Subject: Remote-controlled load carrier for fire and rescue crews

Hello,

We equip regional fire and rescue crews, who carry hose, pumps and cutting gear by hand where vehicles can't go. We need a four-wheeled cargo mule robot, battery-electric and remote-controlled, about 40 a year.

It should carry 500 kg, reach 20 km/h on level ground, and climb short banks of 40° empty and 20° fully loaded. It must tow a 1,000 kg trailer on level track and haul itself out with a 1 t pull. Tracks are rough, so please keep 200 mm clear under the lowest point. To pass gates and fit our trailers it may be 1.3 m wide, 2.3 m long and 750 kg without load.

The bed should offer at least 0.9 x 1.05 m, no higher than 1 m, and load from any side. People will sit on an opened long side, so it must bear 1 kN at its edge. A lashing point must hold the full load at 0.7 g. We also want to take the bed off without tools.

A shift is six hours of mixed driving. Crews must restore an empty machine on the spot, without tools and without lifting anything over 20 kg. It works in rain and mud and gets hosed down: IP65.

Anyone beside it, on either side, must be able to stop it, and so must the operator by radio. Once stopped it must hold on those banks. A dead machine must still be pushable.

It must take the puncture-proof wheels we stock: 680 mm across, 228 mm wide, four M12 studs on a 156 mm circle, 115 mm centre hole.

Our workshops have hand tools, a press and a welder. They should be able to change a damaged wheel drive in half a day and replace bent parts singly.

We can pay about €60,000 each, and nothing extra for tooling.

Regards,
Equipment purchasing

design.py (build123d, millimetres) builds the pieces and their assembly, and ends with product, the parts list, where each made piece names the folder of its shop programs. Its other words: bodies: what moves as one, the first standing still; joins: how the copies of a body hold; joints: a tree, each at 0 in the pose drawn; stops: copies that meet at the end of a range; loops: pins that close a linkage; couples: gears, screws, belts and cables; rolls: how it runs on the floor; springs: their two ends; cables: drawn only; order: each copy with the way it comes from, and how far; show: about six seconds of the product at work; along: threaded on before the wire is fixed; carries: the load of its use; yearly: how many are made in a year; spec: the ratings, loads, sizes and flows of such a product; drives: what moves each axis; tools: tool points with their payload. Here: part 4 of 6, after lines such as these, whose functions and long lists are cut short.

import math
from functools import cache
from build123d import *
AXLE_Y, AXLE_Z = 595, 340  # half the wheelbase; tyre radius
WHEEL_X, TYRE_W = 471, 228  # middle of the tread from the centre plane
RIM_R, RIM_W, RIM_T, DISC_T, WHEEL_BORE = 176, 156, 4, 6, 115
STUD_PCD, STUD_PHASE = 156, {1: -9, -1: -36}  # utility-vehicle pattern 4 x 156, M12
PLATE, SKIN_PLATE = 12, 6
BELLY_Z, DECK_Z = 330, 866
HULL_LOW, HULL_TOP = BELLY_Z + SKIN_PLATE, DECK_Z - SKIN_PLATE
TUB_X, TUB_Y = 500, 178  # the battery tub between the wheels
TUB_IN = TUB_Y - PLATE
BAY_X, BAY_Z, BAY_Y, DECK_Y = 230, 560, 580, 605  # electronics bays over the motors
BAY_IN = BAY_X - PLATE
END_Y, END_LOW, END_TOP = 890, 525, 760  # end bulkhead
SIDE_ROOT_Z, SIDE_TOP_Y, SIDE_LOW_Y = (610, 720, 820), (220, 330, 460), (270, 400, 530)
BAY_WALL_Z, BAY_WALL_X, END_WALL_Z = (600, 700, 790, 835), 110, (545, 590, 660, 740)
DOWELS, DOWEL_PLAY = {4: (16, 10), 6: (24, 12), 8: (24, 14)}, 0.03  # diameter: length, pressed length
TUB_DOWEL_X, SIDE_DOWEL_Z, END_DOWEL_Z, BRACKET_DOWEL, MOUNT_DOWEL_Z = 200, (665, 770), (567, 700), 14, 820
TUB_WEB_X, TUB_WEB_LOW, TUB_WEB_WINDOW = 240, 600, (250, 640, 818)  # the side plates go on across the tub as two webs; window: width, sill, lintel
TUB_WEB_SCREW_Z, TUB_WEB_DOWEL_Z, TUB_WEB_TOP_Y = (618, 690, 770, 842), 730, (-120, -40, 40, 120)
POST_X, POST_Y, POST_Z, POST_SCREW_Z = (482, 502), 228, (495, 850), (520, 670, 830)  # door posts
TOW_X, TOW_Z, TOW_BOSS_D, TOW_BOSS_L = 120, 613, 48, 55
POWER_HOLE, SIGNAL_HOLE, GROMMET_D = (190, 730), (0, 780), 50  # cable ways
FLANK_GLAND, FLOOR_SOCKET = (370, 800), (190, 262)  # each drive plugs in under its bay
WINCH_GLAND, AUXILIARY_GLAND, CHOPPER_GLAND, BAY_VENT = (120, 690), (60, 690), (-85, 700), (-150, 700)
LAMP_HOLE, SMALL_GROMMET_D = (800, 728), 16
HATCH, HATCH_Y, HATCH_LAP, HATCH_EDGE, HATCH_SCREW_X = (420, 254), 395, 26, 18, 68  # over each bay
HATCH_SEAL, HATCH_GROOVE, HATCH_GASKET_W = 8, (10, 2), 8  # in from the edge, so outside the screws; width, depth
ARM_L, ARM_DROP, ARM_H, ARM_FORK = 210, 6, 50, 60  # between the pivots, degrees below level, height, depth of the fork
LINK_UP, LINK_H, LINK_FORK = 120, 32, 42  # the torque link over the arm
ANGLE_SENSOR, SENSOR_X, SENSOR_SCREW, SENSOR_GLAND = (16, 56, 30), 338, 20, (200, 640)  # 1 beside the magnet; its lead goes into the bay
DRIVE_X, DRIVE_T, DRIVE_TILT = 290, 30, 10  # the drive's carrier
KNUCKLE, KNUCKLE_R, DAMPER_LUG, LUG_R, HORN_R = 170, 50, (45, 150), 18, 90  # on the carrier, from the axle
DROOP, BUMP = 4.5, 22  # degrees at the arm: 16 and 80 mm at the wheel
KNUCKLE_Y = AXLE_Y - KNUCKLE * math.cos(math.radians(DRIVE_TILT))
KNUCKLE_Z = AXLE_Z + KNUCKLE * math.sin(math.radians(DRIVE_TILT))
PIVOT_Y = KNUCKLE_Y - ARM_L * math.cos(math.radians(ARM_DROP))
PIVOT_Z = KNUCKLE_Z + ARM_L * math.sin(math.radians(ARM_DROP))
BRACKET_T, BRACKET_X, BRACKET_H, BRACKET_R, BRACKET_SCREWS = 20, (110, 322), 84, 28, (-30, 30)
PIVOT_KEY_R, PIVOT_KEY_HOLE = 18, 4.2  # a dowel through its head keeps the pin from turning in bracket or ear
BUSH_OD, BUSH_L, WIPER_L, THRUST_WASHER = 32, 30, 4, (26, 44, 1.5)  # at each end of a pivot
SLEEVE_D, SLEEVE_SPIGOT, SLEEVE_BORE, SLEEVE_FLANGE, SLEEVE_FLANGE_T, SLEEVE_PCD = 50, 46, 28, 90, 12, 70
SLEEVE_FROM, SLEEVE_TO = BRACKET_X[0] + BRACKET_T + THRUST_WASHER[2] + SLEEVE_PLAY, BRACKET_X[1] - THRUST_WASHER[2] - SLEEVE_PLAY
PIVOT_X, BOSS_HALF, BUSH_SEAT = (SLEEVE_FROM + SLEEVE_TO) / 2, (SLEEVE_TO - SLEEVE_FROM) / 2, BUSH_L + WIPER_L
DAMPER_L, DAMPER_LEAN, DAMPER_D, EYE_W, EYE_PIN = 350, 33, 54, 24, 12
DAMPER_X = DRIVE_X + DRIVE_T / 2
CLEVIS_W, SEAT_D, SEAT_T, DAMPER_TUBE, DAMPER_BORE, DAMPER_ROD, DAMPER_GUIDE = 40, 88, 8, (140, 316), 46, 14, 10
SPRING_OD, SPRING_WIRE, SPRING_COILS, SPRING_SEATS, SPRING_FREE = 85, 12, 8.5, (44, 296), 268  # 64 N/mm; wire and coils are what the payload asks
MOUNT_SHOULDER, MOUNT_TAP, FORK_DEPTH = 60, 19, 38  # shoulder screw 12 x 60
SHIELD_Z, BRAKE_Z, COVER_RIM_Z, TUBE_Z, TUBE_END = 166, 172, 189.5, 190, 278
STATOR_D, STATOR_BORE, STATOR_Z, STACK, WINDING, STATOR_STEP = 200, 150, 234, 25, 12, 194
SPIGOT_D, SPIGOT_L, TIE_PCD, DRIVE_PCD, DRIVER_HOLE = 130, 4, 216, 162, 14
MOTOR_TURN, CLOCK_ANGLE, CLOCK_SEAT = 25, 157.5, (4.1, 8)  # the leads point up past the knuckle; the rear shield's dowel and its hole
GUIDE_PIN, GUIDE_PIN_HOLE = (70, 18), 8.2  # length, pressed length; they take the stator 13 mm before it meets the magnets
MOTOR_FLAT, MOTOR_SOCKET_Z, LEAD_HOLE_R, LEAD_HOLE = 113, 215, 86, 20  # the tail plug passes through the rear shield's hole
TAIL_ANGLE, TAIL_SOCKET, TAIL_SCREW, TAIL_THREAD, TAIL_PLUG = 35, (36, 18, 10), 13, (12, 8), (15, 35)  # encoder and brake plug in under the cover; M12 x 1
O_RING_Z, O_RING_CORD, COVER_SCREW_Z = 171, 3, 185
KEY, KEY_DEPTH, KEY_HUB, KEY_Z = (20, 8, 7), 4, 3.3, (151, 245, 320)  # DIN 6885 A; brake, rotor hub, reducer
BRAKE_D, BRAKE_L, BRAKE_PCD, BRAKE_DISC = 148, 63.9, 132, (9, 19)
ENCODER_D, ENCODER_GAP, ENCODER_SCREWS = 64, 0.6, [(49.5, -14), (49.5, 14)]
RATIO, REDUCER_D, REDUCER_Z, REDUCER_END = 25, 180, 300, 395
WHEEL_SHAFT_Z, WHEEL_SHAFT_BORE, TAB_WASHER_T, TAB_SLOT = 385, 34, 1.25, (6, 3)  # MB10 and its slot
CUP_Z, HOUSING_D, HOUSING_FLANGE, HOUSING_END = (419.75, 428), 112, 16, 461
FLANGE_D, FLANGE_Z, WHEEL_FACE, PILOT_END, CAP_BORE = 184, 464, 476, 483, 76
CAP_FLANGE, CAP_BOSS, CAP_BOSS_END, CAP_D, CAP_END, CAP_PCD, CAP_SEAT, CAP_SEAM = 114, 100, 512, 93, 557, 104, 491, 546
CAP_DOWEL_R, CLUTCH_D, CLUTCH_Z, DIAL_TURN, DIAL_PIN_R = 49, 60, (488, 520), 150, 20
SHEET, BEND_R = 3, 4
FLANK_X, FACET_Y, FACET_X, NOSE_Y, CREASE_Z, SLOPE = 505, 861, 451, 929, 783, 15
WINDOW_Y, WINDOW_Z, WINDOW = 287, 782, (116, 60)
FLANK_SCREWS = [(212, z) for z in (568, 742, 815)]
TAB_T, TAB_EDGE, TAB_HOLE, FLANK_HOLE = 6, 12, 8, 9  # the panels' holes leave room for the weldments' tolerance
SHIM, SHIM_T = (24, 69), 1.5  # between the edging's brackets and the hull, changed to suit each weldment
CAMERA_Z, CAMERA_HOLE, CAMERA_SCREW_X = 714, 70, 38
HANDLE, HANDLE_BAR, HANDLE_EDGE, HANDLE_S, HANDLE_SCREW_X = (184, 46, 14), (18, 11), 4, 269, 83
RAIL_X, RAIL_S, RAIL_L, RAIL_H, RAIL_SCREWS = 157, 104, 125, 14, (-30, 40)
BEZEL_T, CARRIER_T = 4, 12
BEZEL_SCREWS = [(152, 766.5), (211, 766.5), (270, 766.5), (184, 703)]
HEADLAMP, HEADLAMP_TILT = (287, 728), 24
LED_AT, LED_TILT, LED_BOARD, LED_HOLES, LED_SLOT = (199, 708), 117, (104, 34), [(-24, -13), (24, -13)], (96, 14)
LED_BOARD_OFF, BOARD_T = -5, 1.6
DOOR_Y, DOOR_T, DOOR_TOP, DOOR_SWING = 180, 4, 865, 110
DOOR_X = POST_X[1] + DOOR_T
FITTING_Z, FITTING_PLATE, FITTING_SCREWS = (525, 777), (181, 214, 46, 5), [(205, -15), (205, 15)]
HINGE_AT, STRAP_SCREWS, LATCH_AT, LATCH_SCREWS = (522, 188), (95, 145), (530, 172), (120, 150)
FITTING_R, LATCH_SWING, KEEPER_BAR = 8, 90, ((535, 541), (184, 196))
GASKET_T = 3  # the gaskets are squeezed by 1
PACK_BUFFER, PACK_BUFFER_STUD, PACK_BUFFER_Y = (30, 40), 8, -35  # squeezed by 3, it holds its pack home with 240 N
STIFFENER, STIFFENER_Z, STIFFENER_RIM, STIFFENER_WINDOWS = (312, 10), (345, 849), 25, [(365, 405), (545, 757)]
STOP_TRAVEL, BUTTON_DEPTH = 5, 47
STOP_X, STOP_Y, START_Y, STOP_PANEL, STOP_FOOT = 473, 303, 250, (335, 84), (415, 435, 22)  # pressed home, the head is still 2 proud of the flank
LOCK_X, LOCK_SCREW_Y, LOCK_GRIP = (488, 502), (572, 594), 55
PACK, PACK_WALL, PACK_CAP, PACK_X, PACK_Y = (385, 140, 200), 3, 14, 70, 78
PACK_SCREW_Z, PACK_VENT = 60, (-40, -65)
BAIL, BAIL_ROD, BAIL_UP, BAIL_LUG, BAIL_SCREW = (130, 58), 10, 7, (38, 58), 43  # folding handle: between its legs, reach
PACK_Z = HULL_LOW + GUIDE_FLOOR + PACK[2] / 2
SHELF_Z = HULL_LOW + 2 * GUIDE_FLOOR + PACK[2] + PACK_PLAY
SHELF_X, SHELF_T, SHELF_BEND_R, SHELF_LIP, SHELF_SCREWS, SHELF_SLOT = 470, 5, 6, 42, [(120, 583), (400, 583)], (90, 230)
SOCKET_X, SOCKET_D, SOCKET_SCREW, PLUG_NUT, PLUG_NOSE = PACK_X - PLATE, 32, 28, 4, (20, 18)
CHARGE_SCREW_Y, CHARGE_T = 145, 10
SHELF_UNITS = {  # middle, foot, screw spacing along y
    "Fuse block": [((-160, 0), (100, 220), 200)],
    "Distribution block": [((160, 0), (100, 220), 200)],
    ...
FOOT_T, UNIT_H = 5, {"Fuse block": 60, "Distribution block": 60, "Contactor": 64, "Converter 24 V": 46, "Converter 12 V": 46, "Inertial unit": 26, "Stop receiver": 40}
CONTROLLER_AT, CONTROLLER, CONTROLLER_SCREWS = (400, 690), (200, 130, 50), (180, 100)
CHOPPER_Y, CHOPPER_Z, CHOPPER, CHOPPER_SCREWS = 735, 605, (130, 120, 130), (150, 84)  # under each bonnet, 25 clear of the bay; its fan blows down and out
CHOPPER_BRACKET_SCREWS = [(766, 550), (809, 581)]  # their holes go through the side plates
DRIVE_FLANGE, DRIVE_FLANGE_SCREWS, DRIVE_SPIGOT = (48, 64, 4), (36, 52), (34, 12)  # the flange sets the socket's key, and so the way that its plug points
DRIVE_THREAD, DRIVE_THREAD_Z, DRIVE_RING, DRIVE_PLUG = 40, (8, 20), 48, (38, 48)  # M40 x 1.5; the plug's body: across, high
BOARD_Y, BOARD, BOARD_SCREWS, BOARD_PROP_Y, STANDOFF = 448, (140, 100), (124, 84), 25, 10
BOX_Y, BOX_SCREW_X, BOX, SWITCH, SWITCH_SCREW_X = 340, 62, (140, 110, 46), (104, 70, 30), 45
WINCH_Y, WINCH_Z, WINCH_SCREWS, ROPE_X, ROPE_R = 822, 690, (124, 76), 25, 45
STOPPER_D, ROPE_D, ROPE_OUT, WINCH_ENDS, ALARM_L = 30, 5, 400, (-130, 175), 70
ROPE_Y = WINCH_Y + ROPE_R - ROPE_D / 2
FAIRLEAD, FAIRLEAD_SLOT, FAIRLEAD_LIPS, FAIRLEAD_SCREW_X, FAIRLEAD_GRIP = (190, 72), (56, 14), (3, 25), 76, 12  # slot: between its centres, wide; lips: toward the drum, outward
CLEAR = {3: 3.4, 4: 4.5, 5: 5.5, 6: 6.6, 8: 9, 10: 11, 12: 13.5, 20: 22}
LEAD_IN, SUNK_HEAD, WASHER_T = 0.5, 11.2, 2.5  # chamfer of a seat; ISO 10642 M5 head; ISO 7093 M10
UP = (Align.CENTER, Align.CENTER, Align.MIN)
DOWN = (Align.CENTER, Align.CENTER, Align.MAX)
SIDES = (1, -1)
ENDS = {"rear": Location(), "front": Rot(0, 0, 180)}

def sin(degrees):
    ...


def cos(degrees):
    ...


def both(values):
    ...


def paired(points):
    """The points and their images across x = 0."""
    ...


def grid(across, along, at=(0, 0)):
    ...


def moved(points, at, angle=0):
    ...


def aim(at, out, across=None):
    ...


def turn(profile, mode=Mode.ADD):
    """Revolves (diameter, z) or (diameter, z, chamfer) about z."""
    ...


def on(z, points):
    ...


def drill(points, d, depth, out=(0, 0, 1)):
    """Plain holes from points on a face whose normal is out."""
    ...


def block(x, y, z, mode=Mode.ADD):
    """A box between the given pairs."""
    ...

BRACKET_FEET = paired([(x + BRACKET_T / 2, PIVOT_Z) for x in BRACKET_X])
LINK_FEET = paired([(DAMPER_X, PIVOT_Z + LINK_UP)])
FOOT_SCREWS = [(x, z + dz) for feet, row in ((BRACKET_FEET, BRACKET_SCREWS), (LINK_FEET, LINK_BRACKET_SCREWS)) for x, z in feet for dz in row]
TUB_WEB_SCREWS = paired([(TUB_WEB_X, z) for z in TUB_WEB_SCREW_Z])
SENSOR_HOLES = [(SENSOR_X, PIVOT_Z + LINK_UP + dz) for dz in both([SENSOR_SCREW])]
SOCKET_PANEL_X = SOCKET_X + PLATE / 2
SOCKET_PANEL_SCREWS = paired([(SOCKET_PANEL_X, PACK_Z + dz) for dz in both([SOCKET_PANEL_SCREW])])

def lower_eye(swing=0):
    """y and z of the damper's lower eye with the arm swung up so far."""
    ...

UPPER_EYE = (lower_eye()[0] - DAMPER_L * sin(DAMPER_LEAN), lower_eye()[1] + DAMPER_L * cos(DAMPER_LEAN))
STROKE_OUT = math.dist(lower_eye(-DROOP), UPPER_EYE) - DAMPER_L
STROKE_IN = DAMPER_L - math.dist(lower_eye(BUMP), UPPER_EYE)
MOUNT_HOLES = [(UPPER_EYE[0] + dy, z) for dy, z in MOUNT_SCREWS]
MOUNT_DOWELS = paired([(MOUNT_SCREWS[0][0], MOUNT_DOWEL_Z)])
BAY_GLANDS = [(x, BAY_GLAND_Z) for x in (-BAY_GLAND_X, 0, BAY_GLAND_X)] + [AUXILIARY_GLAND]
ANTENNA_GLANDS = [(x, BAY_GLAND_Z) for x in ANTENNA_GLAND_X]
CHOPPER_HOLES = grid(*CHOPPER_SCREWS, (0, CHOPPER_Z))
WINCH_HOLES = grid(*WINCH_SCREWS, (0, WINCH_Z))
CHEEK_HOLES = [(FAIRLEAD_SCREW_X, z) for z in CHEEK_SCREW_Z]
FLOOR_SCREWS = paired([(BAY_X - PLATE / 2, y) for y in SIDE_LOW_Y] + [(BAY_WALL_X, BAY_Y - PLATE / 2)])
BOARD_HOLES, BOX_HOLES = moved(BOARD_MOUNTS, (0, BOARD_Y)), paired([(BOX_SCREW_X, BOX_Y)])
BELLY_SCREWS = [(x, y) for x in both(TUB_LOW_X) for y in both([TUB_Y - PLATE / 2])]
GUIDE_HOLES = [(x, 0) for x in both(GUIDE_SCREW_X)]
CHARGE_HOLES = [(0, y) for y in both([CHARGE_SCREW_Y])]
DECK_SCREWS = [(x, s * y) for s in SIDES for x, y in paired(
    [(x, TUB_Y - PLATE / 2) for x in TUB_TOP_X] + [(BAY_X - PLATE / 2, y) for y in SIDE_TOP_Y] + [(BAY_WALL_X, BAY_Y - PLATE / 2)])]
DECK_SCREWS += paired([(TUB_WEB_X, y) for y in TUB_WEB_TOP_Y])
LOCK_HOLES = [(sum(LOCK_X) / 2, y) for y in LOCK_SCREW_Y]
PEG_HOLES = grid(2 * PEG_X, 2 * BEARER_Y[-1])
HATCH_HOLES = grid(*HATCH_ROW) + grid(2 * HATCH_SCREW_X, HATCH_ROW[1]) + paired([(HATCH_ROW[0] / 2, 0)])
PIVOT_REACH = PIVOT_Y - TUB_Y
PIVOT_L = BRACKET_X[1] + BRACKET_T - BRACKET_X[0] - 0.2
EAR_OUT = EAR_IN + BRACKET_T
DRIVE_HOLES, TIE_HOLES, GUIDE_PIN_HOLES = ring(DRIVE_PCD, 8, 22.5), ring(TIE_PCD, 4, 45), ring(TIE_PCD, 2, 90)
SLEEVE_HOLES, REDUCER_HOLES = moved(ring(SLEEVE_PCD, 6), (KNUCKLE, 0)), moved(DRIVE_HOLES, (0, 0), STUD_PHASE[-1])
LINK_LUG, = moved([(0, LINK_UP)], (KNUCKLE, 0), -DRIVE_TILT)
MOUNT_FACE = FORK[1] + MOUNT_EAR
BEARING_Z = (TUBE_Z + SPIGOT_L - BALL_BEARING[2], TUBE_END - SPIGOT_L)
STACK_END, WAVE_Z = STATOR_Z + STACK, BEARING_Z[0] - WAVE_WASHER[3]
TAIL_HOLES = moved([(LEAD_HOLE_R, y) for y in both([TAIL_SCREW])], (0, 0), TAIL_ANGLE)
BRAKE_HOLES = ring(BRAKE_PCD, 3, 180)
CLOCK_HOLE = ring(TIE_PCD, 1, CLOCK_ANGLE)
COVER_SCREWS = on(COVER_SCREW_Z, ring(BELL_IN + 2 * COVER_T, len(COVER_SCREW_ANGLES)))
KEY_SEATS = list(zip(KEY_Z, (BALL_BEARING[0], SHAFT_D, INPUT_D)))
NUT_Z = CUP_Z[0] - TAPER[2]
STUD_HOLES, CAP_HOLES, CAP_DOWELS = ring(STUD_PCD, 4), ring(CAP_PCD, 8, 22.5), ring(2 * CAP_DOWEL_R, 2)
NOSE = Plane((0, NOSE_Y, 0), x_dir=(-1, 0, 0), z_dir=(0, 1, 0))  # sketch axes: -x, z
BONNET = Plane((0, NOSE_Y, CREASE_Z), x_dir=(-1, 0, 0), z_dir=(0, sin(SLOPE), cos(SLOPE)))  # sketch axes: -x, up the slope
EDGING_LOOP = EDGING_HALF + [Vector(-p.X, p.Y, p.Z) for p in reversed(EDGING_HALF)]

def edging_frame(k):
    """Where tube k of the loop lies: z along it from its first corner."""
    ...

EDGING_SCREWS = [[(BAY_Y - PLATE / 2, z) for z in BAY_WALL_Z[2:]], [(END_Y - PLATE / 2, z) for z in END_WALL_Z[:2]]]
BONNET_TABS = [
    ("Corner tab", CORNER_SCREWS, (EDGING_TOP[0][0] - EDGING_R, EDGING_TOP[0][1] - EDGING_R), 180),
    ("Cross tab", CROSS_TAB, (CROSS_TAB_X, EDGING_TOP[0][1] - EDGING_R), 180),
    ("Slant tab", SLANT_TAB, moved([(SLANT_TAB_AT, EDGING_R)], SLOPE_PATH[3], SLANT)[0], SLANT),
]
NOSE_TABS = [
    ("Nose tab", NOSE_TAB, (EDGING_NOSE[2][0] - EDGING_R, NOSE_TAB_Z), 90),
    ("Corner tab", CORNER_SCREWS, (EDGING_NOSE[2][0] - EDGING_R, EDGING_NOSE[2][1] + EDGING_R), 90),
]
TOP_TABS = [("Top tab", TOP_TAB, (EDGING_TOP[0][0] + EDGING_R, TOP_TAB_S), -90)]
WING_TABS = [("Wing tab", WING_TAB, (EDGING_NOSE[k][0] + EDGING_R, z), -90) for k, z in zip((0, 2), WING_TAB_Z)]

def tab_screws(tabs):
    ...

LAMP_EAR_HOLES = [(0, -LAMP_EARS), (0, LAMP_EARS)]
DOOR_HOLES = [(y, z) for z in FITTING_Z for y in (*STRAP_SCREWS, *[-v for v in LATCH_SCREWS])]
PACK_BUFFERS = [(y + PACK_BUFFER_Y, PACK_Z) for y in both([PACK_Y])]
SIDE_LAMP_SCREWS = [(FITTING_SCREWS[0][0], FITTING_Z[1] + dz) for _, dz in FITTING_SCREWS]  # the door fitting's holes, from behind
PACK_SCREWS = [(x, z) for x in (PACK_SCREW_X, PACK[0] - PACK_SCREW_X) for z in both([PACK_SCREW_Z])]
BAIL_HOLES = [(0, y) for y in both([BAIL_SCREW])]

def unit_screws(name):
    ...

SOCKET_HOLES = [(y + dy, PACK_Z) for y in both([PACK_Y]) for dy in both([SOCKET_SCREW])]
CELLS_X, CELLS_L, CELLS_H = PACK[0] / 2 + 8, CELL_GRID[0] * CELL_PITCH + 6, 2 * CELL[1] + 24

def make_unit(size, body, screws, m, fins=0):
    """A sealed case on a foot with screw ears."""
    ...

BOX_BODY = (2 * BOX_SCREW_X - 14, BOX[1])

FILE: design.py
@cache
def make_video_computer():
    with BuildPart() as part:
        add(make_unit(BOX, BOX_BODY, paired([(BOX_SCREW_X, 0)]), 4))
        drill(on(BOX[2], paired([(SWITCH_SCREW_X, 0)])), 4, 8)
    return part.part


@cache
def make_ethernet_switch():
    return make_unit(SWITCH, (2 * SWITCH_SCREW_X - 14, SWITCH[1]), paired([(SWITCH_SCREW_X, 0)]), 4)


@cache
def make_charge_contacts():
    with BuildPart() as part:
        Box(80, 2 * CHARGE_SCREW_Y + 20, CHARGE_T, align=UP)
        with Locations(*on(CHARGE_T, paired([(24, 0)]))):
            Box(20, 2 * CHARGE_SCREW_Y - 40, 3, align=UP)
        drill(on(CHARGE_T, CHARGE_HOLES), CLEAR[5], CHARGE_T)
    return part.part


def winch_foot():
    """z = 0 lies on the end bulkhead and y points up."""
    Box(WINCH_SCREWS[0] + 26, WINCH_SCREWS[1] + 24, 8, align=UP)


@cache
def make_alarm():
    with BuildPart() as part:
        winch_foot()
        turn([(0, 8), (70, 8), (70, 30), (100, ALARM_L), (92, ALARM_L), (40, 34), (0, 34)])
        drill(on(8, grid(*WINCH_SCREWS)), 8, 8)
    return part.part


DRUM_UP, DRUM_HALF = END_Y - PLATE - WINCH_Y, 45


@cache
def make_winch():
    left, right, cheek = *WINCH_ENDS, WINCH_SCREWS[0] / 2 + 13
    with BuildPart() as barrel:
        turn([(0, left), (96, left, 6), (96, -DRUM_HALF), (20, -DRUM_HALF), (20, DRUM_HALF), (96, DRUM_HALF), (96, cheek), (80, cheek), (80, right, 6), (0, right)])
    with BuildPart() as part:
        winch_foot()
        for s in SIDES:
            block((s * DRUM_HALF, s * cheek), (-46, 46), (8, DRUM_UP))
        with Locations(aim((0, 0, DRUM_UP), (1, 0, 0))):
            add(barrel.part)
        drill(on(0, grid(*WINCH_SCREWS)), 8, 14, (0, 0, -1))
    return part.part


@cache
def make_winch_drum():
    """With its rope wound on."""
    end, wound = DRUM_HALF - 0.2, 2 * ROPE_R - ROPE_D
    with BuildPart() as part:
        turn([(20.1, -end), (94, -end), (94, 3 - end), (wound, 3 - end), (wound, end - 3), (94, end - 3), (94, end), (20.1, end)])
    return part.part


FAIRLEAD_T, FAIRLEAD_HOLES = sum(FAIRLEAD_LIPS), paired([(FAIRLEAD_SCREW_X, 0)])
HOOK_Z = END_LOW - FAIRLEAD_LIPS[0] - math.sqrt((FAIRLEAD_LIPS[1] + STOPPER_D / 2) ** 2 - (FAIRLEAD_LIPS[1] + FAIRLEAD_SLOT[1] / 2) ** 2) + STOPPER_D / 2


@cache
def make_fairlead():
    """A closed slot with round lips all round; z = 0 faces the drum."""
    (small, big), half, r = FAIRLEAD_LIPS, FAIRLEAD_SLOT[0] / 2, FAIRLEAD_SLOT[1] / 2
    with BuildSketch(Plane.YZ) as lip:
        with BuildLine():
            Polyline((r + big, -FAIRLEAD_T), (0, -FAIRLEAD_T), (0, 0), (r + small, 0))
            RadiusArc((r + small, 0), (r, -small), -small)
            RadiusArc((r, -small), (r + big, -FAIRLEAD_T), -big)
        make_face()
    with BuildPart() as slot:
        extrude(lip.sketch, half, both=True)
        revolve((Pos(half, 0, 0) * lip.sketch).faces(), Axis((half, 0, 0), (0, 0, -1)), 90)
        mirror(about=Plane.YZ)
        mirror(about=Plane.XZ)
    with BuildPart() as part:
        with BuildSketch():
            RectangleRounded(*FAIRLEAD, 12)
        extrude(amount=-FAIRLEAD_T)
        fillet(part.edges().group_by(Axis.Z)[0], 3)
        add(slot.part, mode=Mode.SUBTRACT)
        drill(on(0, FAIRLEAD_HOLES), CLEAR[10], FAIRLEAD_T)
        drill(on(-FAIRLEAD_T, FAIRLEAD_HOLES), 17, FAIRLEAD_T - FAIRLEAD_GRIP, (0, 0, -1))
    return part.part


@cache
def make_rope_eye():
    """Its ball is twice as wide as the fairlead's slot."""
    with BuildPart() as part:
        Sphere(STOPPER_D / 2, align=DOWN)
        with Locations(Location((0, 0, -STOPPER_D - 9), (90, 0, 0))):
            Torus(12, 4)
    return part.part


# ================================================================ assembly: where each copy goes, and in what order
PLACES, BODIES, ORDER = {}, {"hull": []}, []
JOINS, JOINTS, STOPS, LOOPS, COUPLES, SPRINGS, DRIVES, WHEELS = [], [], [], [], [], [], [], []
X, Y, Z = Vector(1, 0, 0), Vector(0, 1, 0), Vector(0, 0, 1)
HERE, TURNED_OVER = Location(), Rot(0, 180, 0)


def listed(vector):
    return [round(v, 4) + 0.0 for v in vector]


class Bench:
    """Places copies in one frame and on one body, and notes the steps that put them there."""

    def __init__(self, frame=HERE, body="hull", steps=ORDER):
        self.frame, self.body, self.steps = frame, body, steps

    def at(self, frame=HERE, body=None):
        return Bench(self.frame * frame, body or self.body, self.steps)

    def aside(self, frame=HERE, body=None):
        """A bench for a group that is built first and then mounted."""
        return Bench(self.frame * frame, body or self.body, [])

    def point(self, at):
        return listed((self.frame * Pos(Vector(at))).position)

    def way(self, along):
        return listed((self.frame * Pos(Vector(along).normalized())).position - self.frame.position)

    def place(self, name, at=HERE, body=None):
        PLACES.setdefault(name, []).append(self.frame * at)
        copy = f"{name}-{len(PLACES[name])}"
        BODIES.setdefault(body or self.body, []).append(copy)
        return copy

    def step(self, copies, way=Z, travel=30, **words):
        self.steps.append({"put": copies, **(words or {"from": self.way(way), "travel": travel} if self.steps else {})})
        return copies

    def put(self, name, at=HERE, way=Z, travel=30, body=None, **joins):
        """One copy; press=, glue=, weld= and the like name the copies that it is joined to."""
        copy, = self.step([self.place(name, at, body)], way, travel)
        for kind, others in joins.items():
            JOINS.extend([copy, other, kind] for other in ([others] if isinstance(others, str) else others))
        return copy

    def fit(self, name, points, out=Z, travel=None):
        """Screws, glands and the like, seated at these points of a face whose normal is out."""
        return self.step([self.place(name, aim(p, out)) for p in points], out, travel or int(name.rpartition("x")[2]) + 5)

    def dowel(self, piece, d, points, out, size=None):
        """Presses dowels into the piece at these points of a face whose normal is out."""
        length, inside = size or DOWELS[d]
        pins = self.step([self.place(f"Dowel {d}x{length}", aim(Vector(p) - out * inside, out)) for p in points], out, length)
        JOINS.extend([pin, piece, "press"] for pin in pins)

    def mount(self, name, group, way=Z, travel=30, **words):
        name = f"{name} {1 + sum(step.get('group', '').rpartition(' ')[0] == name for step in ORDER)}"
        ORDER.append({"group": name, "steps": group.steps})
        self.step(["@" + name], way, travel, **words)

    def joint(self, name, kind, on_body, moves, at, axis, **words):
        JOINTS.append({"name": name, "type": kind, "on": on_body, "moves": moves, "at": self.point(at), "axis": self.way(axis), **words})


def across(y):
    """For a plate drawn in x and z that ends at this y."""
    return Pos(0, y, 0) * Plane.XZ.location


def along(x0, x1, side=1):
    """For a plate drawn in y and z that lies between x0 and x1 on this side."""
    return Plane.YZ.offset(min(side * x0, side * x1)).location


def at_x(x, points):
    return [(x, *p) for p in points]


def at_y(y, points):
    return [(x, y, z) for x, z in points]


def either_way(at, thick, side):
    """Lays a flat piece at this place, or turned over at its image across x = 0."""
    return at if side == 1 else Pos(0, 0, 2 * at.position.Z + thick) * TURNED_OVER * at


def stop(joint, at, *between):
    STOPS.append({"joint": joint, "at": at, "between": list(between)})


ROBOT = Bench()
END = {name: Bench(frame) for name, frame in ENDS.items()}
HAND = {("rear", 1): "left", ("rear", -1): "right", ("front", 1): "right", ("front", -1): "left"}
DOOR_SIDE, OTHER_END = {"rear": "left", "front": "right"}, {"rear": "front", "front": "rear"}


def build_tub():
    ROBOT.put("Belly plate", Pos(0, 0, BELLY_Z))
    for end in END.values():
        wall = end.aside()
        wall.dowel(wall.put("Tub bulkhead", across(TUB_Y)), 4, on(HULL_LOW, paired([(TUB_DOWEL_X, TUB_Y - PLATE / 2)])), -Z)
        end.mount("tub wall", wall)
    ROBOT.fit("Button screw M6x20", on(BELLY_Z, BELLY_SCREWS), -Z)
    for end in END.values():
        for x, z in BRACKET_FEET:
            foot = end.aside(Pos(x, TUB_Y, z))
            bracket, inward = foot.put("Pivot bracket", along(*both([BRACKET_T / 2]))), X if (x > 0) == (abs(x) < PIVOT_X) else -X
            foot.dowel(bracket, 8, [(0, 0, dz) for dz in both([BRACKET_DOWEL])], -Y)
            if abs(x) > PIVOT_X:
                foot.dowel(bracket, 4, [Y * (PIVOT_REACH - PIVOT_KEY_R) - inward * BRACKET_T / 2], -inward)
            foot.put("Thrust washer", aim(inward * BRACKET_T / 2 + Y * PIVOT_REACH, inward), inward, 5, glue=bracket)
            end.mount("pivot bracket", foot, Y)
        for x, z in LINK_FEET:
            foot, plate = end.aside(Pos(x, TUB_Y, z)), along(*both([DRIVE_T / 2]))
            bracket = foot.put("Link bracket", plate)
            foot.dowel(bracket, 8, [(0, 0, 0)], -Y)
            foot.put("Eye bush", plate * Pos(PIVOT_REACH, 0), X, 35, press=bracket)
            end.mount("link bracket", foot, Y)
        end.fit("Cap screw M10x30", at_y(TUB_IN, FOOT_SCREWS), -Y)
    ROBOT.put("Charge contacts", Pos(0, 0, BELLY_Z) * TURNED_OVER, -Z)
    ROBOT.fit("Cap screw M5x16", on(BELLY_Z - CHARGE_T, CHARGE_HOLES), -Z)
    for end in END.values():
        end.put("Pack guide", Pos(PACK_X, 0, HULL_LOW), X, TUB_X - PACK_X + 10)
        panel = end.aside()
        bar = panel.put("Socket panel", along(SOCKET_X, PACK_X))
        panel.step([panel.place("Pack socket", aim((SOCKET_X, y, PACK_Z), -X, Y)) for y in both([PACK_Y])], -X)
        panel.fit("Cap screw M5x16", at_x(SOCKET_X - FOOT_T, SOCKET_HOLES), -X)
        end.mount("socket panel", panel, Z, 480)
        for s in SIDES:
            end.dowel(bar, 6, [(SOCKET_PANEL_X, s * TUB_IN, PACK_Z)], s * Y)
    for end in END.values():
        end.fit("Cap screw M6x25", at_y(TUB_Y, SOCKET_PANEL_SCREWS), Y)
    ROBOT.fit("Sealing screw M6x20", on(BELLY_Z, GUIDE_HOLES), -Z)
    shelf, top = ROBOT.aside(), SHELF_Z + SHELF_T
    shelf.put("Shelf")
    shelf.step([shelf.place("Pack guide", frame * Pos(PACK_X, 0, SHELF_Z) * Rot(180, 0, 0)) for frame in ENDS.values()], -Z)
    shelf.fit("Cap screw M6x20", on(top, GUIDE_HOLES))
    ROBOT.mount("shelf", shelf, Z, 330)
    for end in END.values():
        end.fit("Cap screw M6x16", at_y(TUB_IN - SHELF_T, paired(SHELF_SCREWS)), -Y)
    for name, units in SHELF_UNITS.items():
        ROBOT.step([ROBOT.place(name, Pos(*at, top)) for at, _, _ in units], Z, 310)
        ROBOT.fit("Cap screw M5x10", on(top + FOOT_T, unit_screws(name)))
    for x in both([TUB_WEB_X]):
        web = ROBOT.put("Tub web", along(x - PLATE / 2, x + PLATE / 2), Z, HULL_TOP - TUB_WEB_LOW + 10)
        for s in SIDES:
            ROBOT.dowel(web, 6, [(x, s * TUB_IN, TUB_WEB_DOWEL_Z)], s * Y)
    for end in END.values():
        end.fit("Cap screw M6x25", at_y(TUB_Y, TUB_WEB_SCREWS), Y)


MOTOR_SOCKET, PLUG_SEAT = aim((MOTOR_FLAT, 0, MOTOR_SOCKET_Z), X, -Z), Pos(0, 0, DRIVE_THREAD_Z[0])
TAIL = Rot(0, 0, TAIL_ANGLE) * aim((LEAD_HOLE_R, 0, BRAKE_Z), -Z, Y)
TAIL_SEAT = TAIL * Pos(0, 0, TAIL_SOCKET[2] + 2)


def floor_socket(s):
    """Like the motor's, it turns its plug toward the centre plane."""
    return aim((s * FLOOR_SOCKET[0], FLOOR_SOCKET[1], BAY_Z - SKIN_PLATE), -Z, -s * X)


def fit_drive_socket(face, screw):
    face.put("Drive socket M40", HERE, Z, DRIVE_SPIGOT[1] + 5)
    face.fit(screw, on(DRIVE_FLANGE[2], grid(*DRIVE_FLANGE_SCREWS)))


def build_bay(end, front):
    for s in SIDES:
        wall = end.aside()
        wall.dowel(wall.put("Side plate", along(BAY_IN, BAY_X, s)), 4, [(s * (BAY_X - PLATE / 2), TUB_Y, z) for z in SIDE_DOWEL_Z], -Y)
        wall.put("Small grommet", along(BAY_IN, BAY_X, s) * Pos(*LAMP_HOLE), X)
        wall.fit("Gland M16", [(s * BAY_X, *SENSOR_GLAND)], s * X, 12)
        wall.put("Motor controller", aim((s * BAY_IN, *CONTROLLER_AT), -s * X, Y), -s * X)
        wall.fit("Cap screw M5x16", at_x(s * (BAY_IN - FOOT_T), grid(*CONTROLLER_SCREWS, CONTROLLER_AT)), -s * X)
        fork = wall.aside(Pos(0, UPPER_EYE[0], 0) * Rot(0, 0, 90 - 90 * s))
        fork.dowel(fork.put("Damper mount", Plane.XZ.location), 4, at_x(BAY_X, MOUNT_DOWELS), -X)
        wall.mount("damper mount", fork, s * X)
        wall.fit("Cap screw M8x30", at_x(s * BAY_IN, MOUNT_HOLES), -s * X)
        end.mount("side wall", wall, Y)
        end.fit("Cap screw M6x25", at_y(TUB_IN, [(s * (BAY_X - PLATE / 2), z) for z in SIDE_ROOT_Z]), -Y)
    end.step([end.place("Grommet", across(TUB_Y) * Pos(*p)) for p in [*paired([POWER_HOLE]), SIGNAL_HOLE]], -Y, 20)
    wall = end.aside()
    wall.put("Bay bulkhead", across(BAY_Y))
    wall.fit("Gland M16", at_y(BAY_Y, BAY_GLANDS), Y, 12)
    wall.fit("Blanking plug M16" if front else "Gland M16", at_y(BAY_Y, ANTENNA_GLANDS), Y, 12)
    wall.fit("Drive gland M25" if front else "Blanking plug M25", at_y(BAY_Y, [WINCH_GLAND]), Y, 12)
    wall.fit("Drive gland M25", at_y(BAY_Y, [CHOPPER_GLAND]), Y, 12)
    wall.fit("Vent", at_y(BAY_Y, [BAY_VENT]), Y, 12)
    end.mount("bay wall", wall, Z, 310)
    floor = end.aside()
    floor.put("Bay floor", Pos(0, 0, BAY_Z - SKIN_PLATE))
    for s in SIDES:
        fit_drive_socket(floor.at(floor_socket(s)), "Button screw M4x10")
    floor.fit("Standoff", on(BAY_Z, BOARD_HOLES), Z, 12)
    floor.put("Control board", Pos(0, BOARD_Y, BAY_Z + STANDOFF))
    floor.fit("Button screw M4x8", on(BAY_Z + STANDOFF + BOARD_T, BOARD_HOLES))
    floor.put("Video computer" if front else "Radio", Pos(0, BOX_Y, BAY_Z))
    floor.fit("Button screw M4x10", on(BAY_Z + FOOT_T, BOX_HOLES), Z, 60)
    if front:
        floor.put("Ethernet switch", Pos(0, BOX_Y, BAY_Z + BOX[2]))
        floor.fit("Button screw M4x12", on(BAY_Z + BOX[2] + FOOT_T, paired([(SWITCH_SCREW_X, BOX_Y)])), Z, 40)
    end.mount("bay floor", floor, path=[end.point(p) for p in (-55 * Z, 10 * Y, -45 * Z, 730 * Y)])
    end.fit("Button screw M6x20", on(BAY_Z - SKIN_PLATE, FLOOR_SCREWS), -Z)
    chopper = end.aside()
    chopper.put("Chopper bracket")
    chopper.put("Brake chopper", aim((0, CHOPPER_Y, CHOPPER_Z), -Y, X), -Y)
    chopper.fit("Cap screw M5x10", at_y(CHOPPER_Y - FOOT_T, CHOPPER_HOLES), -Y, CHOPPER[2])
    end.mount("chopper", chopper, Y, 300)
    for s in SIDES:
        end.fit("Cap screw M5x16", at_x(s * (BAY_IN - SHELF_T), CHOPPER_BRACKET_SCREWS), -s * X)
    wall = end.aside()
    bulkhead = wall.put("End bulkhead", across(END_Y))
    seat = wall.at(aim((0, END_Y - PLATE, WINCH_Z), -Y, X))
    if front:
        winch = seat.step([seat.place("Winch"), seat.place("Winch drum", aim((0, 0, DRUM_UP), X), "drum")])
        end.joint("winch", "hinge", "hull", "drum", (0, WINCH_Y, WINCH_Z), X)
        DRIVES.append({"joint": "winch", "by": winch, "rated": 200, "peak": 420, "speed": 120, "brake": True})
    else:
        seat.put("Alarm")
    wall.fit("Cap screw M8x25" if front else "Cap screw M8x20", at_y(END_Y, WINCH_HOLES), Y)
    lens = aim((0, END_Y, CAMERA_Z), Y, X)
    wall.step([wall.place("Camera", lens), wall.place("Camera lens", lens)], Y)
    wall.fit("Cap screw M5x16", at_y(END_Y + FOOT_T, paired([(CAMERA_SCREW_X, CAMERA_Z)])), Y)
    if front:
        wall.step([wall.place("Guide cheek", along(x - BRACKET_T / 2, x + BRACKET_T / 2)) for x in both([FAIRLEAD_SCREW_X])], -Y, 60)
        wall.fit("Cap screw M10x30", at_y(END_Y, paired(CHEEK_HOLES)), Y)
        wall.put("Fairlead", Pos(0, ROPE_Y, END_LOW), -Z)
        wall.fit("Cap screw M10x30", on(END_LOW - FAIRLEAD_GRIP, moved(FAIRLEAD_HOLES, (0, ROPE_Y))), -Z, 50)
    end.mount("end wall", wall, Y, 140)
    for s in SIDES:
        end.dowel(bulkhead, 6, [(s * BAY_IN, END_Y - PLATE / 2, z) for z in END_DOWEL_Z], s * X)
        end.fit("Cap screw M6x25", at_x(s * BAY_X, [(BAY_Y - PLATE / 2, z) for z in BAY_WALL_Z[:2]] + [(END_Y - PLATE / 2, z) for z in END_WALL_Z[2:]]), s * X)


def build_posts(name, end):
    for s in SIDES:
        end.put("Door post", Pos((s - 1) / 2 * sum(POST_X), 0, 0), Y)
    for s in SIDES:  # through the doorway
        end.step([end.place("Cap screw M6x25", aim((s * sum(POST_X) / 2, TUB_IN, z), -Y)) for z in POST_SCREW_Z], path=[end.point(-30 * Y), end.point(40 * s * X)])
    end.put("Stop panel", HERE, Y)
    end.fit("Cap screw M5x12", at_y(TUB_Y + SHELF_T, [(STOP_FOOT[1], WINDOW_Z + dz) for dz in both([STOP_FOOT[2]])]), Y)
    start, button = (end.at(Pos(0, y, WINDOW_Z) * along(STOP_X, STOP_X)) for y in (START_Y, STOP_Y))
    start.step([start.place("Start button"), start.place("Start key", Pos(0, -12, 11)), start.place("Halt key", Pos(0, 12, 11))], Z, 50)
    joint = f"{name} stop button"
    pair = button.step([button.place("Stop button"), button.place("Stop button head", body=joint)], Z, 50)
    button.joint(joint, "slide", "hull", joint, (0, 0, 0), -Z, range=[0, STOP_TRAVEL], holds_by=pair)
    stop(joint, 0, *pair)
    stop(joint, STOP_TRAVEL, *pair)
    for bench in (start, button):
        bench.put("Contact block", Pos(0, 0, -SHELF_T), -Z, 15)
    inside = POST_X[0] - SKIN_PLATE
    end.put("Side lamp plate", along(inside, POST_X[0], -1), X)
    end.fit("Cap screw M6x12", at_x(-inside, SIDE_LAMP_SCREWS), X)
    lamp = end.at(aim((-POST_X[0] - 4, WINDOW_Y, WINDOW_Z), -X, Y))
    lamp.step([lamp.place("Lamp"), lamp.place("Lamp lenses")], Z, 50)
    lamp.fit("Button screw M4x10", on(0, LAMP_EAR_HOLES))
    end.fit("Gland M16", at_y(TUB_Y, paired([FLANK_GLAND])), Y, 12)


def drive_frame(s):
    return aim((0, AXLE_Y, AXLE_Z), s * X, (0, -cos(DRIVE_TILT), sin(DRIVE_TILT)))


def motor_turn(s):
    return Rot(0, 0, -s * MOTOR_TURN)


def bush_pivot(pivot, piece):
    """The bench's z runs out along the pivot from the centre plane."""
    for z, way in ((SLEEVE_TO, Z), (SLEEVE_FROM, -Z)):
        pivot.put("Pivot bush", aim(Z * z - way * BUSH_SEAT, way), way, BUSH_SEAT + 5, press=piece)
        pivot.put("Pivot wiper", aim(Z * z - way * WIPER_L, way), way, 10, press=piece)


def pin_pivot(pivot):
    """The bench's x points to the dowel that keys the pin."""
    pivot.put("Pivot pin", Pos(0, 0, BRACKET_X[1] + BRACKET_T), Z, PIVOT_L + 5)
    pivot.put("Large washer M10", Pos(0, 0, BRACKET_X[0] - WASHER_T), -Z, 10)
    pivot.fit("Cap screw M10x20", [(0, 0, BRACKET_X[0] - WASHER_T)], -Z)


def pin_clevis(eye):
    eye.put("Shoulder screw 12x40", Pos(0, 0, -CLEVIS_W / 2), Z, 60)
    eye.put("Locking nut M10", Pos(0, 0, -CLEVIS_W / 2) * TURNED_OVER, -Z, 20)

def build_hub(drive, wheel_body):
    """It comes off toward the wheel's side, and the motor stays shut."""
    hub = drive.aside()
    housing = hub.put("Bearing housing")
    outer, inner, mouth = Pos(0, 0, CUP_Z[1]), Pos(0, 0, CUP_Z[0]) * TURNED_OVER, Pos(0, 0, HOUSING_END) * TURNED_OVER
    pairs = [hub.step([hub.place("Taper bearing cup", outer), hub.place("Taper bearing cone", outer, wheel_body)], Z, 40),
             hub.step([hub.place("Shaft seal", mouth), hub.place("Seal sleeve", mouth, wheel_body)], Z, 15)]
    spindle = hub.aside(HERE, wheel_body)
    shaft = spindle.put("Wheel shaft")
    spindle.fit("Hexagon screw M12x35", on(FLANGE_Z, STUD_HOLES), -Z)
    spindle.dowel(shaft, 8, on(PILOT_END, CAP_DOWELS[:1]), Z)
    spindle.put("Diamond pin", Pos(*CAP_DOWELS[1], PILOT_END), Z, 20, press=shaft)
    hub.mount("wheel shaft", spindle, Z, 85)
    pairs.append(hub.step([hub.place("Taper bearing cup", inner), hub.place("Taper bearing cone", inner, wheel_body)], -Z, 40))
    for standing, turning in pairs:
        JOINS.extend([[standing, housing, "press"], [turning, shaft, "press"]])
    seat = hub.at(aim((0, 0, NUT_Z), -Z, X), wheel_body)
    seat.put("Tab washer", HERE, Z, 20)
    seat.put("Bearing nut", Pos(0, 0, TAB_WASHER_T), Z, 20)
    drive.mount("hub", hub, Z, 20)
    drive.fit("Cap screw M8x110", on(REDUCER_END + HOUSING_FLANGE, DRIVE_HOLES))


def build_motor(motor, rotor_body):
    rotor = motor.aside(HERE, rotor_body)
    shaft = rotor.put("Rotor shaft")
    keys = [aim((seat / 2 - KEY_DEPTH, 0, z), X, Z) for z, seat in KEY_SEATS]
    rotor.put("Key", keys[1], X, 10, press=shaft)
    hub = rotor.put("Rotor hub", HERE, Z, 110, press=shaft)
    magnets = rotor.put("Magnet ring", Pos(0, 0, STATOR_Z - 2), Z, 110, glue=hub)
    rotor.put("Encoder ring", Pos(0, 0, TUBE_Z + SPIGOT_L + ENCODER_GAP), -Z, 75, glue=shaft)  # it also shrouds the floating bearing
    front = rotor.aside()
    plate = front.put("Front shield", body=motor.body)
    for bench, z in zip((rotor, front), BEARING_Z):
        race, outer = bench.step([bench.place("Ball bearing inner ring", Pos(0, 0, z)), bench.place("Ball bearing outer ring", Pos(0, 0, z), motor.body)], -Z, 65)
        JOINS.append([race, shaft, "press"])
    JOINS.append([outer, plate, "press"])  # by its outer ring, with the shield flat on the anvil
    rotor.mount("front shield", front, Z, 65)  # a sleeve presses on the inner ring through the shield's bore, so the balls take no force
    rotor.put("Key", keys[2], X, 10, press=shaft)
    motor.mount("rotor", rotor, -Z, 100)
    frame = motor.aside()
    tube = frame.put("Motor tube")
    frame.dowel(tube, 4, on(TUBE_Z, CLOCK_HOLE), -Z)
    stator = frame.put("Stator", HERE, -Z, 90, glue=tube)  # cured at 90 C, so that the warm tube does not pull at the bond
    fit_drive_socket(frame.at(MOTOR_SOCKET), "Button screw M4x12")  # the stator's leads are then clicked into its back, through the tube's open mouth
    motor.mount("stator", frame, -Z, 150)
    shield = motor.aside()
    shield.put("Rear shield")
    shield.put("Wave washer", Pos(0, 0, WAVE_Z))
    shield.put("Encoder reader", Pos(0, 0, TUBE_Z + SPIGOT_L))
    shield.fit("Cap screw M3x16", on(TUBE_Z + SPIGOT_L + 10, ENCODER_SCREWS))
    shield.put("Tail socket", TAIL, -Z)
    shield.fit("Cap screw M3x16", on(BRAKE_Z - TAIL_SOCKET[2], TAIL_HOLES), -Z)
    shield.put("O-ring", Pos(0, 0, O_RING_Z), -Z, 12)
    motor.mount("rear shield", shield, -Z, 80)  # the encoder's lead stays with the shield, and the tail plug's slides through it
    motor.fit("Cap screw M8x140", on(SHIELD_Z, TIE_HOLES), -Z)
    motor.put("Key", keys[0], X, 10, rotor_body, press=shaft)
    brake = Pos(0, 0, BRAKE_Z) * TURNED_OVER
    motor.step([motor.place("Brake", brake), motor.place("Brake disc", brake * Rot(0, 0, 180), rotor_body)], -Z, 45)
    motor.fit("Cap screw M6x80", on(BRAKE_Z - BRAKE_L, BRAKE_HOLES), -Z)
    motor.put("Tail plug", TAIL_SEAT, -Z, 15)
    motor.put("Brake cover", HERE, -Z, 95)
    for x, y, z in COVER_SCREWS:
        motor.fit("Button screw M4x10", [(x, y, z)], (x, y, 0))
    return [stator, magnets]


def build_corner(corner, end, s):
    """Swing arm, wheel drive, torque link and damper."""
    arm_body, carrier_body, link_body, tube_body, rod_body, rotor_body, wheel_body = (
        f"{corner} {body}" for body in ("arm", "carrier", "torque link", "damper", "damper rod", "rotor", "wheel"))
    pivot, knuckle = aim((0, PIVOT_Y, PIVOT_Z), s * X, -Y), aim((0, KNUCKLE_Y, KNUCKLE_Z), s * X, (0, -cos(ARM_DROP), sin(ARM_DROP)))
    arm, middle = end.aside(HERE, arm_body), Pos(s * PIVOT_X, PIVOT_Y, PIVOT_Z) * Rot(-ARM_DROP, 0, 0)
    fork = arm.put("Swing arm", middle)
    bush_pivot(arm.at(pivot), fork)
    arm.at(middle).fit("Grease nipple", [(0, 0, -ARM_H / 2)], -Z, 10)
    for z, way in ((BRACKET_X[0] + BRACKET_T, Z), (BRACKET_X[1], -Z)):
        arm.at(knuckle).put("Thrust washer", aim(Z * z, way), way, 5, glue=fork)
    arm.at(knuckle).dowel(fork, 4, [(PIVOT_KEY_R, 0, PIVOT_X + EAR_OUT)], Z)
    end.mount("arm", arm, Y, 70)
    pin_pivot(end.at(pivot))

    drive = end.aside(drive_frame(s), carrier_body)
    lay = Pos(0, 0, DRIVE_X + DRIVE_T) * Rot(180, 0, 0) if s == 1 else Pos(0, 0, DRIVE_X)
    plate = drive.put("Drive carrier", lay)
    for at in (DAMPER_LUG, LINK_LUG):
        drive.put("Eye bush", lay * Pos(*at), Z, 35, press=plate)
    sleeve = drive.aside(Pos(KNUCKLE, 0, 0) * Rot(0, 0, 90 - 90 * s))
    bush_pivot(sleeve, sleeve.put("Pivot sleeve", Pos(0, 0, DRIVE_X)))
    sleeve.fit("Grease nipple", [(0, SLEEVE_D / 2, PIVOT_X)], Y, 10)
    drive.mount("sleeve", sleeve, -Z, 40)
    drive.fit("Cap screw M8x30", on(DRIVE_X - SLEEVE_FLANGE_T, SLEEVE_HOLES), -Z)
    gear, motor = drive.at(Rot(0, 0, STUD_PHASE[s])), drive.at(motor_turn(s))
    motor.dowel(plate, 8, on(DRIVE_X, GUIDE_PIN_HOLES), -Z, GUIDE_PIN)
    reducer = drive.step([gear.place("Reducer case"), motor.place("Reducer sun", HERE, rotor_body), gear.place("Reducer carrier", HERE, wheel_body)])
    build_hub(gear, wheel_body)
    poles = build_motor(motor, rotor_body)
    end.mount("drive", drive, Y, 700)
    pin_pivot(end.at(knuckle, arm_body))
    for socket, x in ((end.at(floor_socket(s)), FLOOR_SOCKET[0]), (motor.at(MOTOR_SOCKET), MOTOR_SOCKET_Z)):  # the lead's two plugs come from below, between the arms
        end.step([socket.place("Drive plug M40", PLUG_SEAT)], path=[listed(20 * Vector(socket.way(Z))), end.point(-s * x * X), end.point(-300 * Z)])

    eyes = [(s * DAMPER_X, y, z + LINK_UP) for y, z in ((PIVOT_Y, PIVOT_Z), (KNUCKLE_Y, KNUCKLE_Z))]
    link = end.aside(HERE, link_body)
    bar = link.put("Torque link", aim(eyes[0], X, Vector(eyes[1]) - Vector(eyes[0])) * Pos(0, 0, -CLEVIS_W / 2))
    link.put("Link magnet", aim(eyes[0], s * X) * Pos(0, 0, CLEVIS_W / 2), s * X, 10, glue=bar)
    end.mount("torque link", link, Z, 60)
    for eye in eyes:
        pin_clevis(end.at(aim(eye, s * X), link_body))
    end.put("Angle sensor", aim((s * SENSOR_X, TUB_Y, PIVOT_Z + LINK_UP), Y, X), s * X)
    end.fit("Cap screw M5x12", at_y(TUB_Y + FOOT_T, [(s * x, z) for x, z in SENSOR_HOLES]), Y)

    foot, lean = Vector(s * DAMPER_X, *lower_eye()), Vector(0, -sin(DAMPER_LEAN), cos(DAMPER_LEAN))
    strut = end.aside(aim(foot, lean, s * X), rod_body)
    _, *damper = strut.step([strut.place("Bump buffer", Pos(0, 0, SPRING_SEATS[0])), strut.place("Damper rod"), strut.place("Damper body", HERE, tube_body)])
    spring = strut.put("Coil spring", Pos(0, 0, SPRING_SEATS[0]), Z, DAMPER_L, tube_body)
    strut.put("Spring collar", Pos(0, 0, SPRING_SEATS[1]), Z, 80, tube_body)
    end.mount("damper", strut, (0, cos(20), sin(20)), 80)
    pin_clevis(end.at(aim(foot, s * X), rod_body))
    end.put("Shoulder screw 12x60", aim((s * (MOUNT_FACE - MOUNT_SHOULDER), *UPPER_EYE), s * X), s * X, 80)

    axis = X if end is END["rear"] else -X  # every wheel turns about the robot's +x
    end.joint(arm_body, "hinge", "hull", arm_body, (s * PIVOT_X, PIVOT_Y, PIVOT_Z), X, range=[-DROOP, BUMP])
    # Carrier, link and damper swing only as far as the arm takes them
    end.joint(carrier_body, "hinge", arm_body, carrier_body, (s * PIVOT_X, KNUCKLE_Y, KNUCKLE_Z), X)
    end.joint(link_body, "hinge", "hull", link_body, eyes[0], X)
    end.joint(tube_body, "hinge", "hull", tube_body, (s * DAMPER_X, *UPPER_EYE), X)
    end.joint(rod_body, "slide", tube_body, rod_body, foot, lean, range=[-round(STROKE_OUT, 2), round(STROKE_IN, 2)])
    end.joint(wheel_body, "hinge", carrier_body, wheel_body, (s * WHEEL_X, AXLE_Y, AXLE_Z), axis)
    end.joint(rotor_body, "hinge", carrier_body, rotor_body, (s * STATOR_Z, AXLE_Y, AXLE_Z), axis)
    for body, at in ((link_body, eyes[1]), (rod_body, foot)):
        LOOPS.append({"between": [body, carrier_body], "at": end.point(at), "axis": end.way(X)})
    stop(arm_body, -DROOP, *damper)
    stop(arm_body, BUMP, *damper)
    COUPLES.append({"follows": rotor_body, "drive": wheel_body, "ratio": RATIO, "between": reducer[1:], "unit": True})
    seats = [end.point(foot + lean * z) for z in SPRING_SEATS]
    SPRINGS.append({"copy": spring, "from": [rod_body, seats[0]], "to": [tube_body, seats[1]]})
    # 12 and 32 N m, 25:1, 94 %; a laden turn on the spot asks 713 N m times the friction. The lasting torque holds to 9 km/h, and 2.2 kW from there on
    DRIVES.append({"joint": wheel_body, "by": poles, "rated": 280, "peak": 750, "speed": 936, "brake": True})


def build_deck():
    deck = ROBOT.aside()
    deck.put("Deck plate", Pos(0, 0, HULL_TOP))
    blocks = {}
    for name, frame in ENDS.items():
        for s in SIDES:
            blocks[name, s] = deck.put("Lock block", frame * along(*LOCK_X, s), -Z)
        deck.at(frame).fit("Countersunk screw M5x16", on(DECK_Z, paired(LOCK_HOLES)))
    deck.fit("Basket peg", on(DECK_Z, PEG_HOLES), Z, 10)
    deck.fit("Cap screw M8x16", on(HULL_TOP, PEG_HOLES), -Z)
    ROBOT.mount("deck", deck, Z, 50)
    ROBOT.fit("Button screw M6x20", on(DECK_Z, DECK_SCREWS))
    for end in END.values():
        lid = end.aside(Pos(0, HATCH_Y, DECK_Z + SKIN_PLATE) * TURNED_OVER)
        hatch = lid.put("Hatch")
        lid.put("Hatch gasket", Pos(0, 0, SKIN_PLATE - HATCH_GROOVE[1]), Z, 10, glue=hatch)
        end.mount("hatch", lid, Z, 20)
        end.fit("Sealing screw M5x12", on(DECK_Z + SKIN_PLATE, moved(HATCH_HOLES, (0, HATCH_Y))))
    return blocks


def build_edging(end):
    loop, count = end.aside(), len(EDGING_LOOP)
    tubes = []
    for k in range(count):
        way = edging_frame(k).z_dir if k < count - 1 else BONNET.y_dir
        tubes.append(loop.put(EDGING_NAMES[k], edging_place(k), way, 30, weld=tubes[-1:] + tubes[:k == count - 1]))
    # the tubes that each tab is welded to, on the side x > 0
    held = [(BONNET, BONNET_TABS + TOP_TABS, [(0, -1), (-1,), (1,), (0,)]), (NOSE, NOSE_TABS + WING_TABS, [(4,), (4, 5), (2,), (4,)])]
    for plane, tabs, neighbours in held:
        for (name, _, at, angle), near in zip(tabs, neighbours):
            for s in SIDES:
                place = plane.location * either_way(Pos(*at, -SHEET - TAB_T) * Rot(0, 0, angle), TAB_T, -s)
                loop.put(name, place, -plane.z_dir, 20, weld=[tubes[k if s == 1 else (count - 2 - k) % count] for k in near])
    seat = BAY_X + SHIM_T
    for s in SIDES:
        loop.put("Upper edging bracket", along(seat, seat + TAB_T, s), (0, -1, -0.5), 30, weld=tubes[-1])
        loop.put("Lower edging bracket", along(seat, seat + TAB_T, s), -Y, 30, weld=tubes[4 if s == 1 else 6])
    end.mount("edging", loop, Y, 400)
    for s in SIDES:
        for (y, low), (_, high) in EDGING_SCREWS:
            end.put("Edging shim", along(BAY_X, seat, s) * Pos(y, (low + high) / 2), -Y)
            end.fit("Flange bolt M6x30", at_x(s * (seat + TAB_T), [(y, low), (y, high)]), s * X)


# Tubes that are their own mirror image serve on both sides.
EDGING_NAMES = ["Top edging tube", "Slant edging tube", "Cheek edging tube", "Jaw edging tube", "Leg edging tube", "Low edging tube",
                "Leg edging tube", "Jaw edging tube", "Mirrored cheek edging tube", "Mirrored slant edging tube", "Top edging tube", "Cross edging tube"]


def edging_place(k):
    first = EDGING_NAMES.index(EDGING_NAMES[k])
    at = edging_frame(first)
    if first == k:
        return at.location
    image = lambda v: Vector(-v.X, v.Y, v.Z)
    return aim(image(at.origin), image(at.z_dir), image(at.x_dir))


def build_bonnet(end):
    panel = end.aside()
    sheet = panel.put("Bonnet")
    slope, nose, square = panel.at(BONNET.location), panel.at(NOSE.location), BONNET.z_dir + NOSE.z_dir
    panel.put("Centre strip", HERE, square, 20, glue=sheet)
    slope.put("Bonnet handle", Pos(0, HANDLE_S))
    slope.step([slope.place("Accessory rail", Pos(x, RAIL_S)) for x in both([RAIL_X])])
    slope.fit("Cap screw M5x10", on(-SHEET, paired([(HANDLE_SCREW_X, HANDLE_S)] + [(RAIL_X, RAIL_S + d) for d in RAIL_SCREWS])), -Z)
    back = -SHEET - CARRIER_T
    for s in SIDES:
        unit = nose.aside()
        unit.put("Lamp carrier", either_way(Pos(0, 0, back), CARRIER_T, s))
        lamp = unit.at(Pos(s * HEADLAMP[0], HEADLAMP[1], back) * Rot(0, 0, s * HEADLAMP_TILT))
        lamp.step([lamp.place("Lamp"), lamp.place("Lamp lenses")], -Z)
        lamp.fit("Button screw M4x12", on(-4, LAMP_EAR_HOLES), -Z, 35)
        board = unit.at(Pos(s * LED_AT[0], LED_AT[1], back - BOARD_T) * Rot(0, 0, s * LED_TILT))
        board.put("Chevron board", HERE, -Z)
        board.fit("Cap screw M3x10", on(0, LED_HOLES), -Z)
        nose.mount("headlamp", unit, -Z, 20)
        unit = nose.aside()
        bezel = unit.put("Lamp bezel", either_way(HERE, BEZEL_T, s))
        unit.put("Chevron lens", either_way(HERE, BEZEL_T, s), Z, 10, glue=bezel)
        nose.mount("bezel", unit, Z, 10)
        nose.fit("Button screw M4x16", [(s * x, z, BEZEL_T) for x, z in BEZEL_SCREWS])
    end.mount("bonnet", panel, square, 120)
    end.at(BONNET.location).fit("Flanged screw M6x10", on(0, paired(tab_screws(BONNET_TABS))))
    end.at(NOSE.location).fit("Flanged screw M6x10", on(0, paired(tab_screws(NOSE_TABS))))
    eyes = paired([(TOW_X, TOW_Z)])
    end.fit("Tow boss", at_y(END_Y, eyes), Y, TOW_BOSS_L)
    end.fit("Cap screw M20x35", at_y(END_Y - PLATE, eyes), -Y)
    end.step([end.place("Tow ring", aim(p, Y, Z)) for p in at_y(END_Y + TOW_BOSS_L, eyes)], Y, 35)


def build_door(side, end):
    """Two packs, and the door that holds them in."""
    door_body, latches = f"{side} door", {f"{side} {level} latch": LATCH_SWING for level in ("lower", "upper")}
    opened = {**latches, door_body: DOOR_SWING}
    for n, y in enumerate(both([PACK_Y]), 1):
        body = f"{side} pack {n}"
        pack = end.aside(Pos(PACK_X, y, PACK_Z), body)
        case = pack.put("Pack case")
        floor = Pos(CELLS_X, 0, PACK_WALL - PACK[2] / 2)
        cells, board = pack.step([pack.place("Cell block", floor), pack.place("Management board", floor * Pos(0, 0, CELLS_H))], X, PACK[0])
        JOINS.extend([[cells, case, "glue"], [board, cells, "glue"]])  # both bedded in silicone
        cap = pack.aside()
        nose = cap.put("Plug cap", along(0, PACK_CAP))
        cap.fit("Pack plug", [(0, 0, 0)], -X, 15)
        pack.mount("plug cap", cap, -X, 100)  # the plug is wired first, with the board asleep; its leads then fold into the gap behind the cap
        JOINS.append([nose, case, "glue"])
        cap, handle = pack.aside(aim((PACK[0], 0, 0), -X, Y)), f"{body} handle"
        lid = cap.put("Handle cap")
        cap.fit("Vent", on(0, [PACK_VENT]), -Z, 12)
        face = cap.at(Rot(180, 0, 0))
        pair = face.step([face.place("Handle base"), face.place("Pack handle", HERE, handle)])
        cap.fit("Cap screw M5x25", on(PACK_CAP, BAIL_HOLES))
        pack.mount("handle cap", cap, X, 25)
        JOINS.append([lid, case, "glue"])
        for s in SIDES:
            pack.fit("Button screw M4x12", at_y(s * PACK[1] / 2, PACK_SCREWS), s * Y)
        end.mount("pack", pack, X, 470)
        end.joint(body, "slide", "hull", body, (PACK_X, y, PACK_Z), X, range=[0, 460], comes_out=True, after=opened, holds_by=[f"Pack buffer-{len(PLACES['Pack case'])}", lid])
        face.joint(handle, "hinge", body, handle, (0, 0, BAIL_UP), -Y, range=[0, 90], after=opened, holds_by=pair)
        stop(handle, 0, *pair)
        stop(handle, 90, *pair)
        stop(body, 0, nose, f"Socket panel-{1 + list(DOOR_SIDE.values()).index(side)}")
    door = end.aside(HERE, door_body)
    leaf = door.put("Door", along(POST_X[1], DOOR_X))
    door.put("Door gasket", along(POST_X[1] - GASKET_T, POST_X[1]), -X, 10, glue=leaf)
    back = POST_X[1] - STIFFENER[1]
    door.put("Door stiffener", along(back, POST_X[1]), -X, 15, glue=leaf)
    door.fit("Pack buffer", at_x(back, PACK_BUFFERS), -X, PACK_BUFFER_STUD + 5)
    levers = []
    for z, latch in zip(FITTING_Z, latches):
        level = door.at(Pos(0, 0, z))
        hinge = level.step([level.place("Hinge strap"), level.place("Hinge post", HERE, "hull")], X, 10)
        pair = level.step([level.place("Latch base"), level.place("Latch lever", HERE, latch)], X, 10)
        levers.append((latch, z, pair))
    door.fit("Button screw M5x20", at_x(back, DOOR_HOLES), -X)
    end.mount("door", door, X, 60)
    foot = POST_X[1] + FITTING_PLATE[3]
    for latch, z, pair in levers:
        keeper, = end.step([end.place("Latch keeper", Pos(0, 0, z))], path=[end.point((0, -15, 0)), end.point((50, 0, 0))])
        end.fit("Button screw M6x16", [(foot, s * y, z + dz) for y, dz in FITTING_SCREWS for s in SIDES], X)
    end.joint(door_body, "hinge", "hull", door_body, (*HINGE_AT, FITTING_Z[0]), Z, range=[0, DOOR_SWING], after=latches, holds_by=[pair[1], keeper])
    stop(door_body, DOOR_SWING, *hinge)
    for latch, z, pair in levers:
        end.joint(latch, "hinge", door_body, latch, (LATCH_AT[0], -LATCH_AT[1], z), -Z, range=[0, LATCH_SWING], holds_by=pair)
        stop(latch, LATCH_SWING, *pair)


def build_flanks(end):
    for s, name in zip(SIDES, ("Flank", "Mirrored flank")):
        end.put(name, HERE, s * X, 280)
        end.fit("Flange bolt M6x16", at_x(s * FLANK_X, FLANK_SCREWS), s * X)
    end.at(BONNET.location).fit("Flange bolt M6x10", on(0, paired(tab_screws(TOP_TABS))))
    end.at(NOSE.location).fit("Flange bolt M6x10", on(0, paired(tab_screws(WING_TABS))))


def build_wheel(corner, end, s):
    wheel, dial = f"{corner} wheel", f"{corner} hub dial"
    hub = end.at(drive_frame(s) * Rot(0, 0, STUD_PHASE[s]), wheel)
    _, _, tread = hub.step([hub.place("Wheel hub"), hub.place("Spoke web"), hub.place("Tread")], Z, 140)
    hub.fit("Wheel nut", on(WHEEL_FACE + DISC_T, STUD_HOLES), Z, 25)
    hub.put("Half shaft", HERE, Z, 140)
    _, *pair = hub.step([hub.place("Hub clutch"), hub.place("Hub cap"), hub.place("Hub dial", HERE, dial)], Z, 70)
    hub.fit("Cap screw M6x20", on(CAP_SEAT, CAP_HOLES), Z, 70)
    hub.joint(dial, "hinge", wheel, dial, (0, 0, CAP_END), Z, range=[0, DIAL_TURN], holds_by=pair)
    stop(dial, 0, *pair)
    stop(dial, DIAL_TURN, *pair)
    WHEELS.append([wheel, tread])
